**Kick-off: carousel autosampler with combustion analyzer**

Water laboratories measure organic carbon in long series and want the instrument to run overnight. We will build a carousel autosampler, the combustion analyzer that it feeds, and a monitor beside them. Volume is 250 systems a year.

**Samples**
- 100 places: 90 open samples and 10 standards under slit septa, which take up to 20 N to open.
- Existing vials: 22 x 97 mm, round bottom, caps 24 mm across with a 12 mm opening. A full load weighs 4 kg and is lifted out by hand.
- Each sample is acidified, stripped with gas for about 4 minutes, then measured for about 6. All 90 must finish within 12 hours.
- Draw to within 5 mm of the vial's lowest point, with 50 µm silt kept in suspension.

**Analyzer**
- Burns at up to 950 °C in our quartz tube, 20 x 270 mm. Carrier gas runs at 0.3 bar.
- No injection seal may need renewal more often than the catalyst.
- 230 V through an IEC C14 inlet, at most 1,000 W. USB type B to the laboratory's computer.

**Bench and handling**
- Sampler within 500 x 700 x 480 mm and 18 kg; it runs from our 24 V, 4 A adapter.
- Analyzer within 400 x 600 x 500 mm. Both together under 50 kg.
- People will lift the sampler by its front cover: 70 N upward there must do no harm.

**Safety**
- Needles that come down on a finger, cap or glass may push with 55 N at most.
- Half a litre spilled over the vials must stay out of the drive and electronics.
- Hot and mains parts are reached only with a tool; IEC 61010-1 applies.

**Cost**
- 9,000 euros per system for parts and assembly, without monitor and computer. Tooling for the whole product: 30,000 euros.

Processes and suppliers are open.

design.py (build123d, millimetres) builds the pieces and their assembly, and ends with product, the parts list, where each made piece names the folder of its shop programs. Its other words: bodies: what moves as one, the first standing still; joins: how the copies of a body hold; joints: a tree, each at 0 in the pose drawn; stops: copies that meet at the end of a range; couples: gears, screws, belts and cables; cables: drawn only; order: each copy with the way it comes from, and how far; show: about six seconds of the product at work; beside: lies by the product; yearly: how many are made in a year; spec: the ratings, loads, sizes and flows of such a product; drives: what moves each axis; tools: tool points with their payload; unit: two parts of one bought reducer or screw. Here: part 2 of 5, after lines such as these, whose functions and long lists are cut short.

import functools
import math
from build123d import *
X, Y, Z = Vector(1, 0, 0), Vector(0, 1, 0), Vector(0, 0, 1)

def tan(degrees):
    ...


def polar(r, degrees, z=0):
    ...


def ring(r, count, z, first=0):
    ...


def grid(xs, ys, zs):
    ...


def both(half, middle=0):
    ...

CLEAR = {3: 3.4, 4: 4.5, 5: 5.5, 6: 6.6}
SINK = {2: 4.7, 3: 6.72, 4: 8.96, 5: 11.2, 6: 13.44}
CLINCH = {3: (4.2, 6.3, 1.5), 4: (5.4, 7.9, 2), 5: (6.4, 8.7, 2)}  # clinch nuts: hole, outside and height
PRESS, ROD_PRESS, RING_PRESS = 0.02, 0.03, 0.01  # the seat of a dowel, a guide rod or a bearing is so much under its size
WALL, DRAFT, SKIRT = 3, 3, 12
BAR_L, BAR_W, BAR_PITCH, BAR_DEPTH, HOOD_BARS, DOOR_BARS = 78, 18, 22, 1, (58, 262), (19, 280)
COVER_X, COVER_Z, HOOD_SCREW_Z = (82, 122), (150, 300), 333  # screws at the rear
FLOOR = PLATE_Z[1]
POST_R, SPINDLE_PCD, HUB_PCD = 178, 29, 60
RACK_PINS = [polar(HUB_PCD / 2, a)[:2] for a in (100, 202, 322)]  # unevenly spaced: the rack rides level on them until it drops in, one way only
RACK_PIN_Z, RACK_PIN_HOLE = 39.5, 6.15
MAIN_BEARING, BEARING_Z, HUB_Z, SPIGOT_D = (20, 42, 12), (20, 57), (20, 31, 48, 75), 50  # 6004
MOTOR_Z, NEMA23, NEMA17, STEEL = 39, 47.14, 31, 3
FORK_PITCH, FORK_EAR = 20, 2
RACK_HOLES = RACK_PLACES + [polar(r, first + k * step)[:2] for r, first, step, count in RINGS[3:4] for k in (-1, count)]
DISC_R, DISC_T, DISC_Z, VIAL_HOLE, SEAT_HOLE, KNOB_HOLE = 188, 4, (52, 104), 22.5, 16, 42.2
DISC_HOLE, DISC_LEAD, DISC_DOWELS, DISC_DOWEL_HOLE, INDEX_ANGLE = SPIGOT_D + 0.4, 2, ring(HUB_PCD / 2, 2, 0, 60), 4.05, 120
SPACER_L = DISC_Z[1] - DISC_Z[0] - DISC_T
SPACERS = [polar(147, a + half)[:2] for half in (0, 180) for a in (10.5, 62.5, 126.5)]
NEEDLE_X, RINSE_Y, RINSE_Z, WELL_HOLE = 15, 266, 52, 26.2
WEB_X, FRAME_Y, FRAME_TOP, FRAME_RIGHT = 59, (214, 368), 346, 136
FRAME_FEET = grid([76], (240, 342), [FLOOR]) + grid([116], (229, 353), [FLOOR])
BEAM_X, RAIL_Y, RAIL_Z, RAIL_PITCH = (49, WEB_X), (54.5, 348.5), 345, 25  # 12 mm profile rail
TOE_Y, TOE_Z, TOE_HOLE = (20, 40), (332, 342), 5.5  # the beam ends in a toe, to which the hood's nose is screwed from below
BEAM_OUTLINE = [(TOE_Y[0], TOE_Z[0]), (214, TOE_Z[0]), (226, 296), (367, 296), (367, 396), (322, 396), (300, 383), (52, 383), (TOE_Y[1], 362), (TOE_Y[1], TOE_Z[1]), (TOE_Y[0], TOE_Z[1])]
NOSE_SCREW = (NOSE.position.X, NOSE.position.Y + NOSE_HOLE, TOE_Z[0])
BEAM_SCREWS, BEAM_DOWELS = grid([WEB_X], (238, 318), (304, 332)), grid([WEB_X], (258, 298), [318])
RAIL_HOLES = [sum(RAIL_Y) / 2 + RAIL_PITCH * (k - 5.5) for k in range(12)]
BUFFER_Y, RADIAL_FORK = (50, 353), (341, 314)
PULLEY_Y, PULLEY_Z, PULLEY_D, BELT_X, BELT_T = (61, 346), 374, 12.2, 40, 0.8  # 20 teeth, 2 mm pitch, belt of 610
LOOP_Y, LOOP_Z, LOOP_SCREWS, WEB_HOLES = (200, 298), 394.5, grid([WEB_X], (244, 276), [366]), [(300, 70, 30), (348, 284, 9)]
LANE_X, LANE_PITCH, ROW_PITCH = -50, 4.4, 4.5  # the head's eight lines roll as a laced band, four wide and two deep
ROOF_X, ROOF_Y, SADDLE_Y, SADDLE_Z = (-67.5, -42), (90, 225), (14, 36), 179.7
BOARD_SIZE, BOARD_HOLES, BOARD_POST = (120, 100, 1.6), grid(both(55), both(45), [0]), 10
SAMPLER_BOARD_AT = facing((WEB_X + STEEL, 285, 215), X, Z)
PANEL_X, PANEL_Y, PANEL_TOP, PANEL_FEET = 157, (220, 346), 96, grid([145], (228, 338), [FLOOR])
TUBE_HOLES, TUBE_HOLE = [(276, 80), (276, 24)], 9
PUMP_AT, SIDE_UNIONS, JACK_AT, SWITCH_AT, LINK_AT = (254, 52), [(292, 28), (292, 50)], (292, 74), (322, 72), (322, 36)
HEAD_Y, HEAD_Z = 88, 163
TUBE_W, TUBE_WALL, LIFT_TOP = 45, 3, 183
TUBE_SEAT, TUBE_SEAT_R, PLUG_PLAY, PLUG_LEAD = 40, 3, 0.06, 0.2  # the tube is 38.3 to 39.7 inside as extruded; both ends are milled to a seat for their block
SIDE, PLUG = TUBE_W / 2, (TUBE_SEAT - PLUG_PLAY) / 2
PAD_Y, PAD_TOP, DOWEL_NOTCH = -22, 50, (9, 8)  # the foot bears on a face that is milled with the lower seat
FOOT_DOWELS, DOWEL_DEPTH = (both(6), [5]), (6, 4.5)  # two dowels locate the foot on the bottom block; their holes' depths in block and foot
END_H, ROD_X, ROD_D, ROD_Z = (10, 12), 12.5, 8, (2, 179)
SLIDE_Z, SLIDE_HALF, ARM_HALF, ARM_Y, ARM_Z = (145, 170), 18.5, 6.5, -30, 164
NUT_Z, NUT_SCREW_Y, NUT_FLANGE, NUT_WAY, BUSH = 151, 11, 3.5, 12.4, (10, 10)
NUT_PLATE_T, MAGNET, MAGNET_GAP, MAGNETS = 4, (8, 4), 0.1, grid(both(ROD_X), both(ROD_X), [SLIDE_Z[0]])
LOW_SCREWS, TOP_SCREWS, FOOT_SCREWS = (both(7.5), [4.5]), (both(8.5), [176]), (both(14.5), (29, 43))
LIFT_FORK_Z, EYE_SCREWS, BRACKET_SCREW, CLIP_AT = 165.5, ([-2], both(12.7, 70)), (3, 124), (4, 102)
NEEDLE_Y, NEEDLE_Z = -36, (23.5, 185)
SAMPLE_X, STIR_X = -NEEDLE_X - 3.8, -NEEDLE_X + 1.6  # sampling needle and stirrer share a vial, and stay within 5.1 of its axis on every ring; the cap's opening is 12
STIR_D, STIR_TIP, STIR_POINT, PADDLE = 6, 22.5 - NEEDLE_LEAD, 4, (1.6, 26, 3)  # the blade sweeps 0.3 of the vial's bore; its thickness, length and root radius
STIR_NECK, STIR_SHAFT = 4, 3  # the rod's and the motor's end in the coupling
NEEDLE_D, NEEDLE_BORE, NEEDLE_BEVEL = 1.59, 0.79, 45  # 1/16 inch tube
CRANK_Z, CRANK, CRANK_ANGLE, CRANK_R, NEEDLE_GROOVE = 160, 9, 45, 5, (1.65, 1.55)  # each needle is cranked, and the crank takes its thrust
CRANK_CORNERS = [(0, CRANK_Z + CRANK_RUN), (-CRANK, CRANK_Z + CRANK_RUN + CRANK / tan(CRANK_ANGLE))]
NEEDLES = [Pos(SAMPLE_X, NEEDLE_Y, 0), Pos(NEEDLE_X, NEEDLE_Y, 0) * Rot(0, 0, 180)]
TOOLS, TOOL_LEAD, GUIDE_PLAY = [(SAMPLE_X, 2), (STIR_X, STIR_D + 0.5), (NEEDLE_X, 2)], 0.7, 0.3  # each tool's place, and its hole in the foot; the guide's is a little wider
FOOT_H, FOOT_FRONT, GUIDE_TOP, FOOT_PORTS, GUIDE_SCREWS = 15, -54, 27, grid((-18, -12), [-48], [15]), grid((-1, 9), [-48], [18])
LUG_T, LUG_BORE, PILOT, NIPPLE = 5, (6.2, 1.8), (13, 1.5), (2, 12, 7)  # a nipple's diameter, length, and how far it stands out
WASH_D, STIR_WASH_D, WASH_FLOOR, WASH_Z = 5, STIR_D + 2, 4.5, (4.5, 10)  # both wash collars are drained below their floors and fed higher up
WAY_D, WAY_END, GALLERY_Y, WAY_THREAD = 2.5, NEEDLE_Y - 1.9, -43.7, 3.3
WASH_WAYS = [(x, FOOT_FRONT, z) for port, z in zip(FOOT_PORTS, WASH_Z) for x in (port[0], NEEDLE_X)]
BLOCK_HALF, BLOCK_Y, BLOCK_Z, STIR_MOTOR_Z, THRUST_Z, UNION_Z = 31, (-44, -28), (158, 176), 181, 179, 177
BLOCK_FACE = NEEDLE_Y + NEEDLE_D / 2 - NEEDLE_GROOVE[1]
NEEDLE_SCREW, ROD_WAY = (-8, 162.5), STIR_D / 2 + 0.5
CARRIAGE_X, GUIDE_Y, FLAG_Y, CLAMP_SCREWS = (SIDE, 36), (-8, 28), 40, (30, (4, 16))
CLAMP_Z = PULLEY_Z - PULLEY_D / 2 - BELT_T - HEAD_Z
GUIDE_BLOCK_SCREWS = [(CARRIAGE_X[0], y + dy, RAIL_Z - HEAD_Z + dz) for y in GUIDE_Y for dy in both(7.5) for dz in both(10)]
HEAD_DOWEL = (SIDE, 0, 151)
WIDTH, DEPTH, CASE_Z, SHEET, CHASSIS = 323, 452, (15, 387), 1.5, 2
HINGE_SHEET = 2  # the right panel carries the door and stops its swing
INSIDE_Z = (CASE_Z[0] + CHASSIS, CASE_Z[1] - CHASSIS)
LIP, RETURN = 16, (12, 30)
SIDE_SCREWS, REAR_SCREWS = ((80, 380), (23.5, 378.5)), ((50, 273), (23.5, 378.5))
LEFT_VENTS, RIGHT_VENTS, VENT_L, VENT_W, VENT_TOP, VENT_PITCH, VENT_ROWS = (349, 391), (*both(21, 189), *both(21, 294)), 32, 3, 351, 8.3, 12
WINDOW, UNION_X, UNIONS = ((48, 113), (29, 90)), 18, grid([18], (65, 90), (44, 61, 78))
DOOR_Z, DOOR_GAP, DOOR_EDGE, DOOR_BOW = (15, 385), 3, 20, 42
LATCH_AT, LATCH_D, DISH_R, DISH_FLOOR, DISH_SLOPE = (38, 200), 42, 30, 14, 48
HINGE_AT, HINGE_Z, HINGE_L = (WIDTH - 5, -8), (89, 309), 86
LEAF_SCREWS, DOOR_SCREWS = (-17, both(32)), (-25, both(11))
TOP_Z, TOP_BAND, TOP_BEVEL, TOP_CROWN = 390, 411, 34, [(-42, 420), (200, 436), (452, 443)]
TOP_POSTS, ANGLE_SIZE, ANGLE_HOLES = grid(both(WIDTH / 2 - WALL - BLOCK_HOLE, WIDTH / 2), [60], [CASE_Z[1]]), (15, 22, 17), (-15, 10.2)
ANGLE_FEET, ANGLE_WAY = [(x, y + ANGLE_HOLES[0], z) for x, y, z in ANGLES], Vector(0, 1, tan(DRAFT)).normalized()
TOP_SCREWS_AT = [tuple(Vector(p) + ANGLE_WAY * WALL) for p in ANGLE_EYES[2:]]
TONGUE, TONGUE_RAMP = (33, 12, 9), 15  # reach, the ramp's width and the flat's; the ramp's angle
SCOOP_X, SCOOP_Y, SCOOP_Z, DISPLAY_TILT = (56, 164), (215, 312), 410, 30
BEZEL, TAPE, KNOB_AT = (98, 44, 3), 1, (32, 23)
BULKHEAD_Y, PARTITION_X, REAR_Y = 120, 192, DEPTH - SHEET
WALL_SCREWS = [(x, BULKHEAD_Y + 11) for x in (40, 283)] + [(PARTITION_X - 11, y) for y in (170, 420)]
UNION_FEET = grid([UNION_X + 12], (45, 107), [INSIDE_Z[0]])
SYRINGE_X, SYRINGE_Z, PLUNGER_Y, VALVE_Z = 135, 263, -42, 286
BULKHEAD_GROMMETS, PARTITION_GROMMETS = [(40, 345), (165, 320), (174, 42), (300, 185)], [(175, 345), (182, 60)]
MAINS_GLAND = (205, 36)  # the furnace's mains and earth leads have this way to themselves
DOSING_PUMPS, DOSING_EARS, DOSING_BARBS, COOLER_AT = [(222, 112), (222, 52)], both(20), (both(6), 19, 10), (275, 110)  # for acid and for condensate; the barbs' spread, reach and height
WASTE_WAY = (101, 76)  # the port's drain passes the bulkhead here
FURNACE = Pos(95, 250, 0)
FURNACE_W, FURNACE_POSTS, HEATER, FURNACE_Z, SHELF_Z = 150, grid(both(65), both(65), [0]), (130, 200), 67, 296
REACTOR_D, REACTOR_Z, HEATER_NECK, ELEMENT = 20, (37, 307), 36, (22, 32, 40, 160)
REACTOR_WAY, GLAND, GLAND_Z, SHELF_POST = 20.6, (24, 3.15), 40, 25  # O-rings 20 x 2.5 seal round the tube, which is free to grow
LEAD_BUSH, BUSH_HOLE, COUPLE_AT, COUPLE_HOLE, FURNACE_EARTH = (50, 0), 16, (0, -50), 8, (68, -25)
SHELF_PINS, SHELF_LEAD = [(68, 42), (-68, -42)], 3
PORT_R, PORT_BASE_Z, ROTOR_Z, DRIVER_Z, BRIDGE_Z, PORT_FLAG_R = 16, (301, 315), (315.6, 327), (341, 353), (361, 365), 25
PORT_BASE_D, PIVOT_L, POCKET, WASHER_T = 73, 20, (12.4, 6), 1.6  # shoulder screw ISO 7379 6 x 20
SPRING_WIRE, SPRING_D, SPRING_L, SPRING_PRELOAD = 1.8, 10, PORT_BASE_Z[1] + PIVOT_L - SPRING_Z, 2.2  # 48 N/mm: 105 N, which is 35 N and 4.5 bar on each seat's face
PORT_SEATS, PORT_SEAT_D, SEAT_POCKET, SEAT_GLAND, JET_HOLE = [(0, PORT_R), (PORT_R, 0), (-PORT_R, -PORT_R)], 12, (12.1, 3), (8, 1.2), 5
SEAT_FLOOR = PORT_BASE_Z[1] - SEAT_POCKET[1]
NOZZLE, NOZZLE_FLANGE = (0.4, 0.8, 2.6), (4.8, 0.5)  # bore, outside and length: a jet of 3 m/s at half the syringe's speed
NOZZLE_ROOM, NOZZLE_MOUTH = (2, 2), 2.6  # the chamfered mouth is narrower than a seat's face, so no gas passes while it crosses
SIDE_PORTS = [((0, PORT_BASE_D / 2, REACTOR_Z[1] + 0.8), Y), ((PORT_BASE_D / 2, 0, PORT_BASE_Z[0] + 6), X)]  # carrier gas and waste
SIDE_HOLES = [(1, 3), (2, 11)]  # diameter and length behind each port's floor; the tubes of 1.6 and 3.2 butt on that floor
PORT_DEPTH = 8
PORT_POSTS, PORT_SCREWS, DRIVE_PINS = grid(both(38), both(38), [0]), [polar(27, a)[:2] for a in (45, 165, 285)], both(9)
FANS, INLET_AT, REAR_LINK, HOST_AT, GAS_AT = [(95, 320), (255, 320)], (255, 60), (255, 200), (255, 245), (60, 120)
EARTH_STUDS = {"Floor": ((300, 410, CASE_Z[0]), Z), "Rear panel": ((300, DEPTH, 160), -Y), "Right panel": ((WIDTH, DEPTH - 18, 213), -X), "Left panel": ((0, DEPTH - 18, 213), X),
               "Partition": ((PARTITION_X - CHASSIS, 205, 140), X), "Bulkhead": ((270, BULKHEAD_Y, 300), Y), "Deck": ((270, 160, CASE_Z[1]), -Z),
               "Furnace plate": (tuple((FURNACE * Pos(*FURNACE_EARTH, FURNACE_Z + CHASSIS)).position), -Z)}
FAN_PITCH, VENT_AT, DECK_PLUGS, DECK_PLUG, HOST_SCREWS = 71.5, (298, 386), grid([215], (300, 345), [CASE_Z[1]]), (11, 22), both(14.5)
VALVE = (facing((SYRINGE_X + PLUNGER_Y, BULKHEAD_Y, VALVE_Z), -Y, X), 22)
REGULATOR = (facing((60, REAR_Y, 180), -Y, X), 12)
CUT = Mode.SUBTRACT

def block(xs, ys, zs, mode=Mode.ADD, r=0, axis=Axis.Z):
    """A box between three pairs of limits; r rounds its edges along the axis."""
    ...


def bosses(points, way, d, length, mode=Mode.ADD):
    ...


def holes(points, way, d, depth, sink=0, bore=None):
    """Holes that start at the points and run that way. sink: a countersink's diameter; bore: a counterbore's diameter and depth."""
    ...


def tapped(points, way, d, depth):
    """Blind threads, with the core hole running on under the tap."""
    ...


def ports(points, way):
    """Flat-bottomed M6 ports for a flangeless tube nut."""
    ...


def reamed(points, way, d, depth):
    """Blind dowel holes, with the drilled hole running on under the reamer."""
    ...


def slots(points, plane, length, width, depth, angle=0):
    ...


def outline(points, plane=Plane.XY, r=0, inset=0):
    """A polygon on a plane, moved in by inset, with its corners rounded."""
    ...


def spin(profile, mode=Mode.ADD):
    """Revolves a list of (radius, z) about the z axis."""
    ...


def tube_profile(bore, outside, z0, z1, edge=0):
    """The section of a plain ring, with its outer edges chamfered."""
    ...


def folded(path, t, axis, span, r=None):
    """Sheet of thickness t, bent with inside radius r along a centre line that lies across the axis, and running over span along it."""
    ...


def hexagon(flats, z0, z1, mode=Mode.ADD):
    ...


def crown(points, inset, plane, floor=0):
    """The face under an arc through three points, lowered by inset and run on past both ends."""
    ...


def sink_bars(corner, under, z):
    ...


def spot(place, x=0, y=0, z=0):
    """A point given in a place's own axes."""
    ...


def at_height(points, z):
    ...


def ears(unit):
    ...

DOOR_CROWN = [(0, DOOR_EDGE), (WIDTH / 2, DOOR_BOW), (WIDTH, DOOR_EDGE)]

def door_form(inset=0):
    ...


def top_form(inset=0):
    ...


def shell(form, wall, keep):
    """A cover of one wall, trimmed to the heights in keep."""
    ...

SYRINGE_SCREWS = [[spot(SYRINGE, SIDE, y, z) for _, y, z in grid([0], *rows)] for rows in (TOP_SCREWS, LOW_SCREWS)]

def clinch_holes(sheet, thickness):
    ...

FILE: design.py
def make_motor_bracket():
    """For a NEMA 23 motor."""
    low, high = FLOOR + STEEL / 2, MOTOR_Z - STEEL / 2
    with BuildPart() as part:
        folded([(-56, low), (-35, low), (-35, high), (35, high), (35, low), (56, low)], STEEL, "y", both(30))
        holes([(0, 0, MOTOR_Z)], -Z, 38.4, STEEL)
        clinch_holes("Motor bracket", STEEL)
    return part.part


# ================================================================ rack
BOSS_Z = DISC_Z[0] + DISC_T
BOSS_PROFILE = [(0, 78), (SPIGOT_D / 2, 78), (SPIGOT_D / 2, BOSS_Z + 1), (SPIGOT_D / 2 + 1, BOSS_Z), (35, BOSS_Z), (35, DISC_Z[1]), (21, DISC_Z[1]),
                (21, 112), (15, 122), (15, 126), (20, 132), (20, 137), (18, 139), (0, 139)]
SPACER_PROFILE = tube_profile(0, 6, 0, SPACER_L, 0.2)


def rack_disc(places_d):
    bosses([(0, 0, 0)], Z, 2 * DISC_R, DISC_T)
    holes([(x, y, 0) for x, y in RACK_HOLES], Z, places_d, DISC_T)
    holes(DISC_DOWELS, Z, DISC_DOWEL_HOLE, DISC_T)
    holes([polar(DISC_R, INDEX_ANGLE)], Z, 8, DISC_T)  # index mark: at home it points between the rinse bottles


def make_upper_disc():
    with BuildPart() as part:
        rack_disc(VIAL_HOLE)
        holes([(0, 0, 0)], Z, KNOB_HOLE, DISC_T)
        holes([(x, y, 0) for x, y in SPACERS], Z, CLEAR[3], DISC_T)
        holes(ring(HUB_PCD / 2, 3, 0, 30), Z, CLEAR[4], DISC_T)
    return part.part


def make_lower_disc():
    with BuildPart() as part:
        rack_disc(SEAT_HOLE)
        holes([(0, 0, 0)], Z, DISC_HOLE, DISC_T, DISC_HOLE + 2 * DISC_LEAD)
        holes([(x, y, 0) for x, y in SPACERS], Z, CLEAR[3], DISC_T, SINK[3])
        holes(ring(HUB_PCD / 2, 3, 0, 30), Z, CLEAR[4], DISC_T, SINK[4])
        holes(at_height(RACK_PINS, 0), Z, RACK_PIN_HOLE, DISC_T, RACK_PIN_HOLE + 1.2)
    return part.part


def make_rack_boss():
    """Sits on the hub's spigot; its knob is the rack's handle."""
    with BuildPart() as part:
        spin(BOSS_PROFILE)
        tapped(ring(HUB_PCD / 2, 3, BOSS_Z, 30), Z, 4, 10)
        tapped(ring(HUB_PCD / 2, 3, DISC_Z[1], 30), -Z, 4, 10)
        holes(at_height(DISC_DOWELS, BOSS_Z), Z, 4 - ROD_PRESS, 10)
        holes(at_height(DISC_DOWELS, DISC_Z[1]), -Z, 4 - ROD_PRESS, 10)
    return part.part


@functools.cache
def make_rack_spacer():
    with BuildPart() as part:
        spin(SPACER_PROFILE)
        tapped([(0, 0, 0)], Z, 3, 8)
        tapped([(0, 0, SPACER_L)], -Z, 3, 8)
    return part.part


# ================================================================ sampler: tower and radial axis
def make_tower_frame():
    web, (front, back), half = WEB_X + STEEL / 2, FRAME_Y, STEEL / 2
    with BuildPart() as part:
        folded([(FRAME_RIGHT, front + half), (web, front + half), (web, back - half), (FRAME_RIGHT, back - half)], STEEL, "z", (FLOOR + 12, FRAME_TOP))
        folded([(web, FLOOR + 20), (web, FLOOR + half), (86, FLOOR + half)], STEEL, "y", (front + 9, back - 9))
        for edge, inward in ((front, 1), (back, -1)):
            folded([(edge + inward * half, FLOOR + 20), (edge + inward * half, FLOOR + half), (edge + inward * 26, FLOOR + half)], STEEL, "x", (96, FRAME_RIGHT))
        holes(FRAME_FEET, Z, CLEAR[5], STEEL)
        holes(BEAM_SCREWS, X, CLEAR[5], STEEL)
        holes(BEAM_DOWELS, X, 4.1, STEEL)
        clinch_holes("Tower frame", STEEL)
        holes([spot(SAMPLER_BOARD_AT, x, y) for x, y, _ in BOARD_HOLES], -X, 3, STEEL)
        for y, z, d in WEB_HOLES:
            holes([(WEB_X, y, z)], X, d, STEEL)
        holes(grid(COVER_X, [back], [HOOD_SCREW_Z]), -Y, 3, STEEL)
    return part.part


def make_socket_panel():
    face = PANEL_X - CHASSIS / 2
    on = lambda *places: [(PANEL_X, y, z) for y, z in places]
    with BuildPart() as part:
        folded([(face, PANEL_TOP), (face, FLOOR + CHASSIS / 2), (139, FLOOR + CHASSIS / 2)], CHASSIS, "y", PANEL_Y)
        holes(PANEL_FEET, Z, CLEAR[4], CHASSIS)
        holes(on(PUMP_AT), -X, 29, CHASSIS)
        clinch_holes("Socket panel", CHASSIS)
        holes(on(*[(LINK_AT[0], z) for z in both(12.5, LINK_AT[1])]), -X, CLEAR[3], CHASSIS)
        holes(on(JACK_AT, *SIDE_UNIONS), -X, 8.2, CHASSIS)
        holes(on(*TUBE_HOLES), -X, TUBE_HOLE, CHASSIS)
        block(both(3, PANEL_X), both(6.45, SWITCH_AT[0]), both(9.6, SWITCH_AT[1]), CUT)
        block(both(3, PANEL_X), both(5, LINK_AT[0]), both(9, LINK_AT[1]), CUT, 1, Axis.X)  # D-sub, 9 pins
    return part.part


def make_beam():
    left, right = BEAM_X
    on = lambda ys, zs: grid([left], ys, zs)
    with BuildPart() as part:
        with BuildSketch(Plane.YZ.offset(left)) as side:
            Polygon(*BEAM_OUTLINE, align=None)
            fillet(side.vertices().filter_by(lambda v: v.X > TOE_Y[1] or v.Y > TOE_Z[1]), 6)
            fillet(side.vertices().filter_by(lambda v: v.X <= TOE_Y[1] and v.Y <= TOE_Z[1]), 2)
        extrude(amount=right - left)
        holes([NOSE_SCREW], Z, TOE_HOLE, TOE_Z[1] - TOE_Z[0])
        holes(on([*RAIL_HOLES[::2], RAIL_HOLES[-1], *BUFFER_Y], [RAIL_Z]) + on([RADIAL_FORK[0]], both(FORK_PITCH / 2, RADIAL_FORK[1])), X, 3, 10)
        holes(BEAM_SCREWS, -X, 5, 10)
        holes(BEAM_DOWELS, -X, 4 - PRESS, 10)
        holes(LOOP_SCREWS, -X, 4, 10)
        holes(on([PULLEY_Y[1]], [PULLEY_Z]), X, 22.1, 10)  # pilot of a NEMA 17 motor
        holes(on(both(NEMA17 / 2, PULLEY_Y[1]), both(NEMA17 / 2, PULLEY_Z)), X, CLEAR[3], 10, bore=(6, 3.5))
        slots([(PULLEY_Y[0], PULLEY_Z)], Plane.YZ.offset(left), 9, CLEAR[5], 10)
    return part.part


def make_loop_bracket():
    """Carries the fixed end of the head's cables and tubes; their loop rolls under its arm, clear of the hood."""
    side, top, lip = WEB_X + SHEET / 2, LOOP_Z - SHEET / 2, ROOF_X[0] + SHEET / 2
    with BuildPart() as part:
        folded([(side, 358), (side, top), (LANE_X + 4, top)], SHEET, "y", LOOP_Y)
        folded([(ROOF_X[1], top), (lip, top), (lip, LOOP_Z - 15)], SHEET, "y", ROOF_Y)
        holes(LOOP_SCREWS, X, CLEAR[4], SHEET)
        holes(grid((-30, 20), (LOOP_Y[1] - 44, LOOP_Y[1] - 4), [LOOP_Z]) + grid((LANE_X - 8, LANE_X + 6), [ROOF_Y[1] - 6], [LOOP_Z]), -Z, 4, SHEET)  # for cable ties
    return part.part


def make_carriage():
    left, right = CARRIAGE_X
    with BuildPart() as part:
        block(CARRIAGE_X, (-26, 46), (145, 200), r=3, axis=Axis.X)
        block((left, BELT_X + 5), (-2, 22), (197, CLAMP_Z))
        holes(GUIDE_BLOCK_SCREWS, X, CLEAR[3], right - left, bore=(6, 4.5))
        holes(grid([left], *TOP_SCREWS), X, 4, right - left)
        holes([HEAD_DOWEL], X, 4 - PRESS, right - left)
        holes([(left, FLAG_Y, RADIAL_FORK[1] - HEAD_Z)], X, 3 - PRESS, right - left)
        tapped(grid([CLAMP_SCREWS[0]], CLAMP_SCREWS[1], [CLAMP_Z]), -Z, 3, 6)
    return part.part


CLAMP_TEETH = grid([BELT_X + 5], range(0, 22, 2), [BELT_T + 0.05])


def make_belt_clamp():
    """Squeezes the belt's back by 0.15, and takes eleven of its teeth."""
    with BuildPart() as part:
        block((CARRIAGE_X[0] + 2.5, BELT_X + 5), (-2, 22), (0, 4))
        block((BELT_X - 3.5, BELT_X + 5), (-2, 22), (0, BELT_T - 0.15), CUT)
        holes(CLAMP_TEETH, -X, 1.2, 8)
        holes(grid([CLAMP_SCREWS[0]], CLAMP_SCREWS[1], [0]), Z, CLEAR[3], 4)
    return part.part


# ================================================================ lift unit
@functools.cache
def make_lift_tube():
    inner = SIDE - TUBE_WALL
    with BuildPart() as part:
        block(both(SIDE), both(SIDE), (0, LIFT_TOP - 0.5))
        block(both(inner), both(inner), (0, LIFT_TOP), CUT)
        # Each block enters from its own end, and stops on the shoulder of its seat.
        for zs in ((0, END_H[0]), (LIFT_TOP - END_H[1], LIFT_TOP)):
            block(both(TUBE_SEAT / 2), both(TUBE_SEAT / 2), zs, CUT, TUBE_SEAT_R)
        block(both(SIDE), (-SIDE, PAD_Y), (0, PAD_TOP), CUT)
        block(both(DOWEL_NOTCH[0]), (-SIDE, -inner), both(DOWEL_NOTCH[1]), CUT, 3, Axis.Y)
        block(both(ARM_HALF + 1), (-SIDE, -inner), (20, LIFT_TOP + 10), CUT, 3, Axis.Y)
        block(both(7.1), (inner, SIDE), both(5, LIFT_FORK_Z), CUT, 1.6, Axis.Y)
        for side in (-1, 1):
            holes(grid([side * SIDE], *LOW_SCREWS), X * -side, CLEAR[3], TUBE_WALL)
            holes(grid([side * SIDE], *TOP_SCREWS), X * -side, CLEAR[4], TUBE_WALL)
        holes([HEAD_DOWEL], -X, 4.1, TUBE_WALL)
        holes(grid([-SIDE], *EYE_SCREWS) + [(-SIDE, *BRACKET_SCREW)], X, 3, TUBE_WALL)
        holes(grid(FOOT_SCREWS[0], [PAD_Y], FOOT_SCREWS[1]), Y, 3, TUBE_WALL)
        holes(grid(both(FORK_PITCH / 2), [SIDE], [LIFT_FORK_Z]), -Y, 3, TUBE_WALL)
    return part.part


@functools.cache
def make_bottom_block():
    top = END_H[0]
    with BuildPart() as part:
        block(both(PLUG), both(PLUG), (0, top), r=TUBE_SEAT_R + 0.5)
        chamfer(part.edges().group_by(Axis.Z)[-1], PLUG_LEAD)
        reamed(grid(FOOT_DOWELS[0], [-PLUG], FOOT_DOWELS[1]), Y, 3 - PRESS, DOWEL_DEPTH[0])
        holes(grid(both(ROD_X), [0], [top]), -Z, ROD_D - ROD_PRESS, top - ROD_Z[0], ROD_D + 0.8)
        holes(grid(both(ROD_X), [0], [top]), -Z, ROD_D - 0.2, top - ROD_Z[0] + 0.6)
        holes([(0, 0, top)], -Z, 8.5, top, bore=(11 - RING_PRESS, 5))  # 685 bearing
        for side in (-1, 1):
            tapped(grid([side * PLUG], *LOW_SCREWS), X * -side, 3, 7)
    return part.part


@functools.cache
def make_top_block():
    low = LIFT_TOP - END_H[1]
    with BuildPart() as part:
        block(both(PLUG), both(PLUG), (low, LIFT_TOP), r=TUBE_SEAT_R + 0.5)
        chamfer(part.edges().group_by(Axis.Z)[0], PLUG_LEAD)
        holes(grid(both(ROD_X), [0], [low]), Z, ROD_D + 0.02, ROD_Z[1] - low + 0.5, ROD_D + 1.2)
        holes([(0, 0, LIFT_TOP)], -Z, 9, END_H[1], bore=(22.1, 2.5))  # pilot of a NEMA 17 motor
        holes(grid(both(NEMA17 / 2), both(NEMA17 / 2), [low]), Z, CLEAR[3], END_H[1], bore=(6, 3.5))
        holes(grid([-PLUG], *TOP_SCREWS), X, CLEAR[4], 2 * PLUG)
    return part.part


@functools.cache
def make_slide():
    low, high = SLIDE_Z
    with BuildPart() as part:
        with BuildSketch(Plane.XY.offset(low)):
            RectangleRounded(2 * SLIDE_HALF + 0.6, 2 * SLIDE_HALF, 2)
        extrude(amount=high - low)
        block(both(ARM_HALF), (ARM_Y, -SLIDE_HALF), (ARM_Z - 10, high))
        holes(grid(both(ROD_X), [0], [low]), Z, BUSH[0], high - low)
        holes([(0, 0, low)], Z, NUT_WAY, high - low)
        slots([(0, 0)], Plane.XY.offset(low), 31, 13, NUT_Z - low, 90)
        holes(MAGNETS, Z, MAGNET[0] + 0.1, MAGNET[1] + MAGNET_GAP)
        tapped(grid([0], both(NUT_SCREW_Y), [NUT_Z]), Z, 3, 7.5)
        tapped(grid(both(3.5), [ARM_Y], [ARM_Z]), Y, 3, 11)
        # Two notches leave a vane for the home sensor.
        for side in (-1, 1):
            block((side, side * 9), (11, 25), (LIFT_FORK_Z - 4, high), CUT, 2)
    return part.part


# ================================================================ head
def make_nut_plate():
    """Carries the head's lead nut, and is the magnets' keeper; its two bushes keep it from turning when they have let go."""
    with BuildPart() as part:
        block(both(SLIDE_HALF), both(SLIDE_HALF), (0, NUT_PLATE_T), r=3)
        holes([(0, 0, 0)], Z, 9, NUT_PLATE_T)
        holes(grid(both(ROD_X), [0], [0]), Z, BUSH[0], NUT_PLATE_T)
        holes(grid([0], both(NUT_SCREW_Y), [0]), Z, 3, NUT_PLATE_T)
    return part.part


def make_foot():
    """Strips a vial that clings to the needles, and washes both needles and the stirrer as they pass through its two collars."""
    with BuildPart() as part:
        block(both(SIDE), (FOOT_FRONT, PAD_Y), (0, FOOT_H))
        for side in (-1, 1):
            block((side * (ARM_HALF + 1.5), side * SIDE), (PAD_Y - LUG_T, PAD_Y), (FOOT_H, FOOT_SCREWS[1][1] + 5))
        holes(grid(FOOT_SCREWS[0], [PAD_Y - LUG_T], FOOT_SCREWS[1]), Y, CLEAR[3], LUG_T, bore=LUG_BORE)
        reamed(grid(FOOT_DOWELS[0], [PAD_Y], FOOT_DOWELS[1]), -Y, 3 + PRESS, DOWEL_DEPTH[1])
        holes([(x, y, 0) for x, y, _ in GUIDE_SCREWS], Z, 3, FOOT_H)
        # The collars, under the guide's pilots; the tools leave their floors through close holes
        holes(grid(both(NEEDLE_X), [NEEDLE_Y], [FOOT_H]), -Z, *PILOT)
        holes([(NEEDLE_X, NEEDLE_Y, WASH_FLOOR)], Z, WASH_D, FOOT_H)
        slots([((SAMPLE_X + STIR_X) / 2, NEEDLE_Y)], Plane.XY.offset(WASH_FLOOR), STIR_X - SAMPLE_X + WASH_D, WASH_D, FOOT_H)
        holes([(STIR_X, NEEDLE_Y, WASH_FLOOR)], Z, STIR_WASH_D, FOOT_H)
        for x, d in TOOLS:
            holes([(x, NEEDLE_Y, WASH_FLOOR)], -Z, d, WASH_FLOOR, (d + TOOL_LEAD) * (x != STIR_X))
        # Drain and feed: a nipple, a gallery across, and a way into each collar
        for port, z in zip(FOOT_PORTS, WASH_Z):
            holes([port], -Z, NIPPLE[0] + 0.05, FOOT_H - z)
        for side in (-1, 1):
            holes(grid([side * SIDE], [GALLERY_Y], WASH_Z), X * -side, WAY_D, SIDE, bore=(3, WAY_THREAD))
        holes(WASH_WAYS, Y, WAY_D, WAY_END - FOOT_FRONT, bore=(3, WAY_THREAD))
    return part.part


def make_needle_guide():
    """Its two pilots locate it on the foot and close the wash collars."""
    front, back, low = NEEDLE_Y - 7.5, NEEDLE_Y + 7.5, FOOT_H - PILOT[1] + 0.1
    with BuildPart() as part:
        extrude(outline([(-22, back), (-22, front), (-7, front), (-7, FOOT_FRONT + 1), (22, FOOT_FRONT + 1), (22, back)], Plane.XY.offset(FOOT_H), 3.2), GUIDE_TOP - FOOT_H)
        block(both(SIDE), (FOOT_FRONT, front), (GUIDE_SCREWS[0][2], GUIDE_TOP), CUT)
        block(both(ARM_HALF + 3), (ARM_Y - 0.7, -SIDE), (FOOT_H, GUIDE_TOP), CUT, 3.2)  # way for the slide's arm
        for x in both(NEEDLE_X):
            add(Solid.make_cylinder(PILOT[0] / 2 - 0.03, FOOT_H - low, Plane((x, NEEDLE_Y, low))))
        for x, d in TOOLS:
            holes([(x, NEEDLE_Y, GUIDE_TOP)], -Z, d + GUIDE_PLAY, GUIDE_TOP - low, d + GUIDE_PLAY + TOOL_LEAD)
        holes(GUIDE_SCREWS, -Z, CLEAR[3], 3)
    return part.part


def needle_path(low):
    """A needle's centre line, from that height upward."""
    with BuildLine() as line:
        FilletPolyline((0, 0, low), *[(x, 0, z) for x, z in CRANK_CORNERS], (-CRANK, 0, NEEDLE_Z[1]), radius=CRANK_R)
    return line.wire()


def make_needle_block():
    """Holds both needles and the stirrer; behind the hood."""
    (low, high), (front, back), top = BLOCK_Z, BLOCK_Y, STIR_MOTOR_Z + 12
    with BuildPart() as part:
        block(both(BLOCK_HALF), (BLOCK_FACE, back), BLOCK_Z)
        block((STIR_X - 8, STIR_X + 12), (BLOCK_FACE, back), (high, top))
        block((STIR_X - 8, STIR_X + 12), BLOCK_Y, (THRUST_Z, top))
        # A channel fits the slide's arm, and its end rests on it.
        extrude(outline([(s * x, z) for s in (1, -1) for x, z in [(ARM_HALF + 1, low), (ARM_HALF + 0.03, low + 1.5), (ARM_HALF + 0.03, SLIDE_Z[1])][::s]], Plane.XZ.offset(-back)), back - ARM_Y, dir=-Y, mode=CUT)
        slots([(0, SLIDE_Z[1] - 1.6)], Plane.XZ.offset(-back), 22, 3.2, back - ARM_Y)
        holes(grid(both(3.5), [ARM_Y], [ARM_Z]), -Y, CLEAR[3], 10)
        # Each needle lies in a groove of its own shape, under a clamp.
        for place in NEEDLES:
            path = needle_path(low - 2)
            with BuildSketch(Plane(path @ 0, x_dir=X, z_dir=Z)) as section:
                Rectangle(NEEDLE_GROOVE[0], NEEDLE_D)
            add(place * Solid.sweep(section.sketch.face(), path), mode=CUT)
            x, _, z = spot(place, NEEDLE_SCREW[0], 0, NEEDLE_SCREW[1])
            holes([(x, back, z)], -Y, 3, 10)
        # The stirrer's coupling bears on the floor of the motor's seat.
        holes([(STIR_X, NEEDLE_Y, top)], -Z, STIR_SHAFT + 0.5, top - THRUST_Z, bore=(12, top - STIR_MOTOR_Z))
        holes([(STIR_X + 12, NEEDLE_Y, STIR_MOTOR_Z + 6)], -X, 3, 8)
        block(both(6, STIR_X), (front, NEEDLE_Y + 4.5), (THRUST_Z - 13.5, THRUST_Z), CUT, 2.6, Axis.Y)
        block(both(ROD_WAY, STIR_X), (front, NEEDLE_Y + ROD_WAY), (low, high), CUT)
    return part.part


@functools.cache
def make_needle(low):
    """A wear part: it comes out after one screw and its union's nut."""
    with BuildPart() as part:
        with BuildSketch(Plane.XY.offset(low)):
            Circle(NEEDLE_D / 2)
            Circle(NEEDLE_BORE / 2, mode=CUT)
        sweep(path=needle_path(low))
        split(bisect_by=Plane((0, 0, low + NEEDLE_D / 2 * tan(NEEDLE_BEVEL)), z_dir=(-tan(NEEDLE_BEVEL), 0, 1)))
    return part.part


@functools.cache
def make_needle_clamp():
    low = BLOCK_Z[0]
    with BuildPart() as part:
        extrude(outline([(0.9, low), (0.9, low + 6.5), (-3.6, low + 11), (-13.5, low + 11), (-13.5, low)], Plane.XZ, 1), CHASSIS / 2, both=True)
        holes([(NEEDLE_SCREW[0], -CHASSIS / 2, NEEDLE_SCREW[1])], Y, CLEAR[3], CHASSIS)
    return part.part


COUPLING_L, THRUST_WASHER = 12, 0.5
COUPLING_Z = THRUST_Z - THRUST_WASHER - COUPLING_L
ROD_TOP = COUPLING_Z + COUPLING_L / 2
ROD_PROFILE = [(0, STIR_TIP), (0.3, STIR_TIP), (STIR_D / 2, STIR_TIP + STIR_POINT), (STIR_D / 2, COUPLING_Z - 2), (STIR_NECK / 2, COUPLING_Z - 1),
               (STIR_NECK / 2, ROD_TOP - 0.3), (STIR_NECK / 2 - 0.3, ROD_TOP), (0, ROD_TOP)]
COUPLING_PROFILE = [(STIR_NECK / 2 + 0.05, 0), (4, 0), (4, COUPLING_L), (STIR_SHAFT / 2 + 0.05, COUPLING_L), (STIR_SHAFT / 2 + 0.05, COUPLING_L / 2), (STIR_NECK / 2 + 0.05, COUPLING_L / 2)]
COUPLING_SCREWS = [(STIR_NECK / 2, 3), (STIR_SHAFT / 2 - 0.5, 9)]  # where each set screw bears: on the rod, and on the flat of the motor's shaft


def make_stirring_rod():
    """Its point opens a standard's septum; two flats make its blade, which is as wide as the rod, so that both pass the wash collar's close hole."""
    thickness, length, corner = PADDLE
    with BuildPart() as part:
        spin(ROD_PROFILE)
        for side in (-1, 1):
            block(both(STIR_D), (side * thickness / 2, side * 10), (STIR_TIP - 5, STIR_TIP + length), CUT, corner, Axis.X)
    return part.part


def make_stirrer_coupling():
    with BuildPart() as part:
        spin(COUPLING_PROFILE)
        holes([(4, 0, z) for _, z in COUPLING_SCREWS], -X, 2, 4)
    return part.part


def make_cable_bracket():
    """The moving end of the loop is tied on its saddle."""
    side, saddle = -SIDE - SHEET / 2, SADDLE_Z - SHEET / 2
    with BuildPart() as part:
        folded([(side, -20), (side, 60), (14, 60)], SHEET, "z", (112, LIFT_TOP))
        block(both(2, side), (SADDLE_Y[0] - SHEET, SADDLE_Y[1] + SHEET), (SADDLE_Z - 5, LIFT_TOP), CUT)
        folded([(side, SADDLE_Z - 10), (side, saddle), (ROOF_X[0] + SHEET, saddle)], SHEET, "y", SADDLE_Y)
        holes(grid([-SIDE], *TOP_SCREWS), -X, CLEAR[4], SHEET)
        slots([(BRACKET_SCREW[0], BRACKET_SCREW[1] + 3)], Plane.YZ.offset(-SIDE - SHEET), 22, CLEAR[3], SHEET, 90)
        holes([(LANE_X + 6, SADDLE_Y[0] + 5, SADDLE_Z)], -Z, 4, SHEET)  # for a cable tie
    return part.part


# ================================================================ analyzer: cabinet
def side_panel(left):
    """Built for either side; the return flange is the latch's keeper on the left, and carries the hinges on the right."""
    x, out, t = (0, 1, SHEET) if left else (WIDTH, -1, HINGE_SHEET)
    middle = x + out * t / 2
    folded([(x + out * RETURN[not left], t / 2), (middle, t / 2), (middle, DEPTH)], t, "z", CASE_Z)
    slots([(y, VENT_TOP - k * VENT_PITCH) for y in (LEFT_VENTS if left else RIGHT_VENTS) for k in range(VENT_ROWS)], Plane.YZ.offset(x - 3), VENT_L, VENT_W, 6)
    holes(grid([x], *SIDE_SCREWS), X * out, CLEAR[4], t)
    for y in SIDE_SCREWS[0]:  # the lower screws lie in slots that are open to the edge
        block(both(3, x), both(CLEAR[4] / 2, y), (CASE_Z[0], SIDE_SCREWS[1][0]), CUT)
    holes([EARTH_STUDS["Left panel" if left else "Right panel"][0]], X * out, 4, t)


def make_left_panel():
    with BuildPart() as part:
        side_panel(True)
        block((-1, 2), *WINDOW, CUT, 3, Axis.X)
    return part.part


def make_right_panel():
    with BuildPart() as part:
        side_panel(False)
        holes(grid([HINGE_AT[0] + LEAF_SCREWS[0]], [0], [z + dz for z in HINGE_Z for dz in LEAF_SCREWS[1]]), Y, CLEAR[4], HINGE_SHEET)
    return part.part


def chassis_tray(top):
    """A tray with four lips, as floor or as deck."""
    z, up, half = (CASE_Z[1], -1, CHASSIS / 2) if top else (CASE_Z[0], 1, CHASSIS / 2)
    flat, lip = z + up * half, z + up * LIP
    left, right, front, back = SHEET + half, WIDTH - HINGE_SHEET - half, SHEET + half, REAR_Y - half
    folded([(left, lip), (left, flat), (right, flat), (right, lip)], CHASSIS, "y", (front + 6, back - 6))
    folded([(front, lip), (front, flat), (back, flat), (back, lip)], CHASSIS, "x", (RETURN[0] + 2, WIDTH - RETURN[1] - 2))
    clinch_holes("Deck" if top else "Floor", CHASSIS)
    holes([(x, y, z) for x, y in WALL_SCREWS], Z * up, CLEAR[4], CHASSIS)


def make_floor():
    z = CASE_Z[0]
    with BuildPart() as part:
        chassis_tray(False)
        holes([EARTH_STUDS["Floor"][0]], Z, 4, CHASSIS)
        holes([spot(FURNACE, x, y, z) for x, y, _ in FURNACE_POSTS], Z, CLEAR[5], CHASSIS)
        holes([spot(FURNACE, x, 0, z) for x in both(14)], Z, CLEAR[4], CHASSIS)
        holes([(*VENT_AT, z)], Z, TUBE_HOLE, CHASSIS)
        slots([(x, 350 + 9 * k) for x in (60, 130, 260) for k in range(8)], Plane.XY.offset(z), 50, 4, CHASSIS)
        slots([(COOLER_AT[0], 155 + 9 * k) for k in range(5)], Plane.XY.offset(z), 50, 4, CHASSIS)  # fresh air for the cooler's fan
    return part.part


def make_deck():
    """The port's shelf and the reactor are lifted out through its window."""
    x, y, _ = spot(FURNACE)
    with BuildPart() as part:
        chassis_tray(True)
        block(both(FURNACE_W / 2 + 3, x), both(FURNACE_W / 2 + 3, y), both(3, CASE_Z[1]), CUT, 8)
        for x, y, z in DECK_PLUGS:
            block(both(DECK_PLUG[0] / 2 + 0.1, x), both(DECK_PLUG[1] / 2 + 0.1, y), both(3, z), CUT)
        holes([EARTH_STUDS["Deck"][0]], -Z, 4, CHASSIS)
    return part.part

@functools.cache
def make_cover_angle():
    """Stands on the deck; its leg leans like the top cover's rear wall."""
    (width, foot, high), (screw, eye) = ANGLE_SIZE, ANGLE_HOLES
    leg = lambda z: (-CHASSIS / 2 - (z - eye) * tan(DRAFT), z)
    with BuildPart() as part:
        folded([(-foot, CHASSIS / 2), leg(CHASSIS / 2), leg(high)], CHASSIS, "x", both(width / 2))
        holes([(0, screw, 0)], Z, CLEAR[4], CHASSIS)
        holes([Vector(0, 0, eye) + ANGLE_WAY], -ANGLE_WAY, 4, 2 * CHASSIS)
    return part.part


def make_bulkhead():
    """Carries the wet parts behind the door."""
    y, (low, high), half = BULKHEAD_Y + CHASSIS / 2, INSIDE_Z, CHASSIS / 2
    on = lambda *places: [(x, BULKHEAD_Y, z) for x, z in places]
    with BuildPart() as part:
        folded([(y + 17, low + half), (y, low + half), (y, high - half), (y + 17, high - half)], CHASSIS, "x", (6, WIDTH - 6))
        clinch_holes("Bulkhead", CHASSIS)
        holes(SYRINGE_SCREWS[1], Y, CLEAR[3], CHASSIS)
        holes([spot(VALVE[0])], Y, 29, CHASSIS)
        holes(on(*DOSING_PUMPS), Y, 21, CHASSIS)
        holes(on(WASTE_WAY), Y, TUBE_HOLE, CHASSIS)
        holes(on(*BULKHEAD_GROMMETS), Y, 20, CHASSIS)
        holes([EARTH_STUDS["Bulkhead"][0]], Y, 4, CHASSIS)
        block(both(24, COOLER_AT[0]), both(3, y), both(29, COOLER_AT[1]), CUT, 2, Axis.Y)
    return part.part


def make_partition():
    """Keeps the furnace's heat from the electrics."""
    x, (low, high), half = PARTITION_X - CHASSIS / 2, INSIDE_Z, CHASSIS / 2
    with BuildPart() as part:
        folded([(x - 17, low + half), (x, low + half), (x, high - half), (x - 17, high - half)], CHASSIS, "y", (BULKHEAD_Y + 21, REAR_Y - 8))
        clinch_holes("Partition", CHASSIS)
        holes([EARTH_STUDS["Partition"][0]], X, 4, CHASSIS)
        holes([(PARTITION_X, y, z) for y, z in PARTITION_GROMMETS], -X, 20, CHASSIS)
        holes([(PARTITION_X, *MAINS_GLAND)], -X, 16.2, CHASSIS)
    return part.part


def make_rear_panel():
    on = lambda *places: [(x, REAR_Y, z) for x, z in places]
    with BuildPart() as part:
        block((SHEET + 0.2, WIDTH - HINGE_SHEET - 0.2), (REAR_Y, DEPTH), CASE_Z)
        holes(grid(REAR_SCREWS[0], [REAR_Y], REAR_SCREWS[1]) + ears(REGULATOR), Y, CLEAR[4], SHEET)
        holes([EARTH_STUDS["Rear panel"][0]], -Y, 4, SHEET)
        for x, z in FANS:
            holes(grid(both(FAN_PITCH / 2, x), [REAR_Y], both(FAN_PITCH / 2, z)), Y, CLEAR[4], SHEET)
            for k in range(-4, 5):
                slots([(x, z + 8 * k)], Plane.XZ.offset(-DEPTH), 2 * round(math.sqrt(38**2 - (8 * k) ** 2)), 5, SHEET)
        block(both(23.7, INLET_AT[0]), both(2, DEPTH), both(14, INLET_AT[1]), CUT)  # IEC 60320 C14 inlet with switch and fuse
        block(both(9, REAR_LINK[0]), both(2, DEPTH), both(5, REAR_LINK[1]), CUT, 1, Axis.Y)  # D-sub, 9 pins
        holes(on(*[(x, REAR_LINK[1]) for x in both(12.5, REAR_LINK[0])]), Y, CLEAR[3], SHEET)
        block(both(6.5, HOST_AT[0]), both(2, DEPTH), both(6, HOST_AT[1]), CUT, 1, Axis.Y)  # USB, type B
        holes(on(*[(HOST_AT[0] + x, HOST_AT[1]) for x in HOST_SCREWS]), Y, CLEAR[3], SHEET)
        holes(on(GAS_AT), Y, 8.2, SHEET)
    return part.part


def make_fitting_plate():
    x, foot = UNION_X + CHASSIS / 2, INSIDE_Z[0] + CHASSIS / 2
    with BuildPart() as part:
        folded([(x, 102), (x, foot), (x + 18, foot)], CHASSIS, "y", (36, BULKHEAD_Y - 2))
        holes(UNIONS, X, 8.2, CHASSIS)
        holes(UNION_FEET, Z, CLEAR[4], CHASSIS)
    return part.part


# ================================================================ analyzer: door and top cover
def make_door():
    with BuildPart() as part:
        shell(door_form, WALL, (DOOR_GAP, 60))
        sink_bars(DOOR_BARS, crown(DOOR_CROWN, BAR_DEPTH, Plane.XZ), 15)
        holes([(*LATCH_AT, DISH_FLOOR)], -Z, LATCH_D + 0.4, WALL)
        for z in HINGE_Z:
            block((HINGE_AT[0] - 8, WIDTH + 20), both(HINGE_L / 2 + 2, z), (0, 40), CUT, 4)
    return part.part


@functools.cache
def make_hinge_block():
    """Glued into the door's bow."""
    x = HINGE_AT[0] + DOOR_SCREWS[0]
    with BuildPart() as part:
        block(both(10, x), both(18), (DISH_FLOOR, 40))
        extrude(crown(DOOR_CROWN, WALL, Plane.XZ), 20, both=True, mode=Mode.INTERSECT)
        holes(grid([x], DOOR_SCREWS[1], [DISH_FLOOR]), Z, 4, 20)
    return part.part


def make_latch_tongue():
    """Its leading edge is bent to a ramp, which draws the door in by 2.5 against the foam."""
    (reach, ramp, flat), middle = TONGUE, CHASSIS / 2
    with BuildPart() as part:
        folded([(-flat, middle), (0, middle), (ramp, middle - ramp * tan(TONGUE_RAMP))], CHASSIS, "x", (-reach, -12))
        block((-12, -9), (-flat, -3), (0, CHASSIS))
        block(both(9), both(flat), (0, CHASSIS))
        fillet([part.edges().sort_by_distance((x, y, z))[0] for x, y, z in ((-reach, -flat, middle), (-reach, ramp, middle - ramp * tan(TONGUE_RAMP)), (9, flat, middle), (9, -flat, middle))], 4)
        block(both(4.1), both(4.1), (0, CHASSIS), CUT)
    return part.part


DISPLAY_WINDOW = (both(43, sum(SCOOP_X) / 2), (SCOOP_Y[1] + 4, SCOOP_Y[1] + 16))


def make_top_cover():
    with BuildPart() as part:
        shell(top_form, WALL, (TOP_Z, 500))
        block(*DISPLAY_WINDOW, (SCOOP_Z - 6, 460), CUT, 5.5)
        holes(TOP_SCREWS_AT, -ANGLE_WAY, CLEAR[4], WALL + 1, SINK[4])
    return part.part


def display_frame(thickness):
    block(both(BEZEL[0] / 2), (3.5, 3.5 + BEZEL[1]), (0, thickness), r=2)
    block(both(39), (10, 24), (0, thickness), CUT, 2)


def make_display_bezel():
    with BuildPart() as part:
        display_frame(BEZEL[2])
    return part.part


def make_bezel_tape():
    with BuildPart() as part:
        display_frame(TAPE)
    return part.part


KNOB_PROFILE = [(3.05, 0), (9, 0), (9, 9), (8, 10), (0, 10), (0, 7.5), (3.05, 7.5)]


def make_knob():
    with BuildPart() as part:
        spin(KNOB_PROFILE)
        holes([(0, 9, 4)], -Y, 3, 8)
    return part.part


# ================================================================ analyzer: furnace, port and syringe
@functools.cache
def make_furnace_plate():
    with BuildPart() as part:
        block(both(FURNACE_W / 2), both(FURNACE_W / 2), (0, CHASSIS), r=6)
        holes(FURNACE_POSTS, Z, CLEAR[5], CHASSIS)
        holes([(0, 0, 0)], Z, HEATER_NECK, CHASSIS)
        holes([(*LEAD_BUSH, 0)], Z, BUSH_HOLE, CHASSIS)
        holes([(*COUPLE_AT, 0)], Z, COUPLE_HOLE, CHASSIS)
        holes([(*FURNACE_EARTH, 0)], Z, 4, CHASSIS)
        holes(at_height(SHELF_PINS, 0), Z, 5.5, CHASSIS)
    return part.part


def make_furnace_shell():
    with BuildPart() as part:
        spin(tube_profile(HEATER[0] + 0.4, HEATER[0] + 2, 0, HEATER[1] - 0.4))
    return part.part


TIE_PROFILE = tube_profile(0, 10, 0, HEATER[1], 0.4)
SOCKET_PROFILE = [(0, INSIDE_Z[0]), (20, INSIDE_Z[0]), (20, 45.5), (19.5, 46), (REACTOR_WAY / 2 + 0.5, 46), (REACTOR_WAY / 2, 45.5),
                  (REACTOR_WAY / 2, REACTOR_Z[0] - 1.5), (1.5, REACTOR_Z[0] - 1.5), (1.5, 26), (0, 26)]
ROTOR_PROFILE = [(3.05, ROTOR_Z[0]), (30, ROTOR_Z[0]), (30, ROTOR_Z[1]), (POCKET[0] / 2, ROTOR_Z[1]), (POCKET[0] / 2, ROTOR_Z[1] - POCKET[1]), (3.05, ROTOR_Z[1] - POCKET[1])]
SEAT_TOP, SEAT_EDGE = ROTOR_Z[0] - SEAT_FLOOR, 0.3
PORT_SEAT_PROFILE = [(JET_HOLE / 2, 0.3), (SEAT_GLAND[0] / 2, 0.3), (SEAT_GLAND[0] / 2, SEAT_GLAND[1]), (PORT_SEAT_D / 2, SEAT_GLAND[1]), (PORT_SEAT_D / 2, SEAT_TOP - SEAT_EDGE),
                     (PORT_SEAT_D / 2 - SEAT_EDGE, SEAT_TOP), (JET_HOLE / 2 + SEAT_EDGE, SEAT_TOP), (JET_HOLE / 2, SEAT_TOP - SEAT_EDGE)]
DRIVER_PROFILE = tube_profile(5.02, 24, *DRIVER_Z, 0.4)
PORT_BASE_PROFILE = tube_profile(0, PORT_BASE_D, *PORT_BASE_Z, 0.5)


@functools.cache
def make_tie_post():
    with BuildPart() as part:
        spin(TIE_PROFILE)
        tapped([(0, 0, 0)], Z, 5, 10)
        tapped([(0, 0, HEATER[1])], -Z, 5, 10)
    return part.part


def make_reactor_socket():
    """Takes the reactor's lower end in an O-ring, on a PTFE washer; the gas leaves at the side."""
    with BuildPart() as part:
        spin(SOCKET_PROFILE)
        holes([(0, 0, GLAND_Z)], Z, *GLAND)
        tapped(grid(both(14), [0], [INSIDE_Z[0]]), Z, 4, 8)
        ports([(0, -20, 28)], Y)
        holes([(0, -12, 28)], Y, 2.5, 12)
    return part.part


def make_port_shelf():
    top = PORT_BASE_Z[0]
    with BuildPart() as part:
        block(both(FURNACE_W / 2), both(FURNACE_W / 2, PORT_R), (SHELF_Z, top), r=6)
        holes([(x, y + PORT_R, SHELF_Z) for x, y, _ in FURNACE_POSTS], Z, CLEAR[5], top - SHELF_Z)
        holes(at_height(PORT_POSTS, SHELF_Z), Z, 5, top - SHELF_Z)
        holes(at_height(PORT_SCREWS, SHELF_Z), Z, CLEAR[4], top - SHELF_Z)
        holes([(0, PORT_R, SHELF_Z)], Z, REACTOR_D + 1, top - SHELF_Z, REACTOR_D + 1 + 2 * SHELF_LEAD)  # its cone finds the tube, and its rim keeps the upper O-ring in
        holes([(x, y + PORT_R, SHELF_Z) for x, y in SHELF_PINS], Z, 5 - PRESS, top - SHELF_Z)
    return part.part


def make_port_base():
    """The rotor's nozzle stands over the waste hole, or a quarter turn on over the reactor, where its jet passes clear of the wall."""
    low, high = PORT_BASE_Z
    with BuildPart() as part:
        spin(PORT_BASE_PROFILE)
        holes(at_height(PORT_SEATS, high), -Z, *SEAT_POCKET)
        holes([(0, PORT_R, low)], Z, JET_HOLE, high - low, bore=(REACTOR_WAY, REACTOR_Z[1] + 1.5 - low))
        holes([(0, PORT_R, low)], Z, *GLAND)
        holes([(PORT_R, 0, high)], -Z, JET_HOLE, high - SIDE_PORTS[1][0][2] + 1.2)
        holes([(0, 0, low)], Z, 5, high - low)
        tapped([(x, y, low) for x, y in PORT_SCREWS], Z, 4, 8)
        for (at, out), (d, length) in zip(SIDE_PORTS, SIDE_HOLES):
            ports([at], -out)
            holes([at], -out, d, PORT_DEPTH + length)
    return part.part


@functools.cache
def make_port_seat():
    """Caps its O-ring; the edges of its face are rounded off in the polish."""
    with BuildPart() as part:
        spin(PORT_SEAT_PROFILE)
    return part.part


def make_port_rotor():
    """A spring on the pivot presses its flat face on the three seats; the motor only turns it."""
    low, high = ROTOR_Z
    with BuildPart() as part:
        spin(ROTOR_PROFILE)
        holes([(PORT_R, 0, low)], Z, *NOZZLE_ROOM, NOZZLE_MOUTH)
        holes([(PORT_R, 0, low)], Z, NOZZLE[1] + 0.05, high - low)
        ports([(PORT_R, 0, high)], -Z)
        holes(grid([0], DRIVE_PINS, [high]), -Z, 3.1, 8)
        tapped([(-PORT_FLAG_R, 0, high)], -Z, 3, 9)
    return part.part


def make_port_driver():
    low, high = DRIVER_Z
    with BuildPart() as part:
        spin(DRIVER_PROFILE)
        holes(grid([0], DRIVE_PINS, [low]), Z, 3 - PRESS, high - low)
        holes([(-12, 0, low + 7)], X, 4, 12)
    return part.part


def make_port_spring():
    with BuildPart() as part:
        spin(tube_profile(SPRING_D - 2 * SPRING_WIRE, SPRING_D, 0, SPRING_L))
    return part.part


def make_port_bridge():
    low, high = BRIDGE_Z
    with BuildPart() as part:
        block(both(45), both(45), BRIDGE_Z, r=6)
        holes([(x, y, low) for x, y, _ in PORT_POSTS], Z, CLEAR[5], high - low)
        holes([(0, 0, low)], Z, 22.3, high - low)
        holes(grid(both(NEMA17 / 2), both(NEMA17 / 2), [low]), Z, CLEAR[3], high - low)
        holes([polar(r, a, low) for r in both(FORK_PITCH / 2, PORT_FLAG_R) for a in (180, 270)], Z, 3, high - low)
    return part.part


def make_plunger_holder():
    with BuildPart() as part:
        block(both(8), (PLUNGER_Y - 8, ARM_Y), (ARM_Z - 14, SLIDE_Z[1]))
        holes(grid(both(3.5), [ARM_Y], [ARM_Z]), -Y, CLEAR[3], 22)
        tapped([(0, PLUNGER_Y, ARM_Z - 14)], Z, 3, 6)
    return part.part


@functools.cache
def make_board():
    """One design runs the sampler and the analyzer."""
    with BuildPart() as part:
        block(both(BOARD_SIZE[0] / 2), both(BOARD_SIZE[1] / 2), (0, BOARD_SIZE[2]))
        holes(BOARD_HOLES, Z, 3.2, BOARD_SIZE[2])
    return part.part


# ================================================================ standard parts
HEADS = {"ISO4762": {3: (5.5, 3), 4: (7, 4), 5: (8.5, 5)}, "ISO7380": {3: (5.7, 1.65), 4: (7.6, 2.2), 5: (9.5, 2.75)}}
KEYS = {"ISO4762": {3: 2.5, 4: 3, 5: 4}, "ISO7380": {3: 2, 4: 2.5, 5: 3}, "ISO10642": {3: 2, 4: 2.5, 5: 3}, "ISO4026": {2: 0.9, 3: 1.5, 4: 2}}


@functools.cache
def make_screw(standard, d, length):
    r, (across, high) = d / 2, HEADS.get(standard, {}).get(d, (d, 0))
    head = {"ISO4762": [(r, 0), (across / 2, 0), (across / 2, high * 0.9), (across * 0.45, high)],
            "ISO7380": [(r, 0), (across / 2, 0), (across / 2, high * 0.15), (across * 0.4, high * 0.6), (across * 0.22, high)],
            "ISO10642": [(r, r - SINK[d] / 2), (SINK[d] / 2, 0)], "ISO4026": [(r, 0)]}[standard]
    with BuildPart() as part:
        spin([(0, -length), (r * 0.76, -length), (r, d * 0.12 - length), *head, (0, high)])
        hexagon(KEYS[standard][d], high - d * 0.35, high, CUT)
    return part.part


@functools.cache
def make_nut(d, flats, high):
    with BuildPart() as part:
        hexagon(flats, 0, high)
        holes([(0, 0, 0)], Z, d, high)
    return part.part


@functools.cache
def make_clinch_nut(d):
    hole, outside, high = CLINCH[d]
    with BuildPart() as part:
        spin([(d / 2, -0.9), (hole / 2, -0.9), (hole / 2, 0), (outside / 2, 0), (outside / 2, high), (d / 2, high)])
    return part.part


@functools.cache
def make_ring(bore, outside, high, edge=0):
    """Washers, bushes, bearing rings, dowels and rods."""
    with BuildPart() as part:
        spin(tube_profile(bore, outside, 0, high, edge))
    return part.part
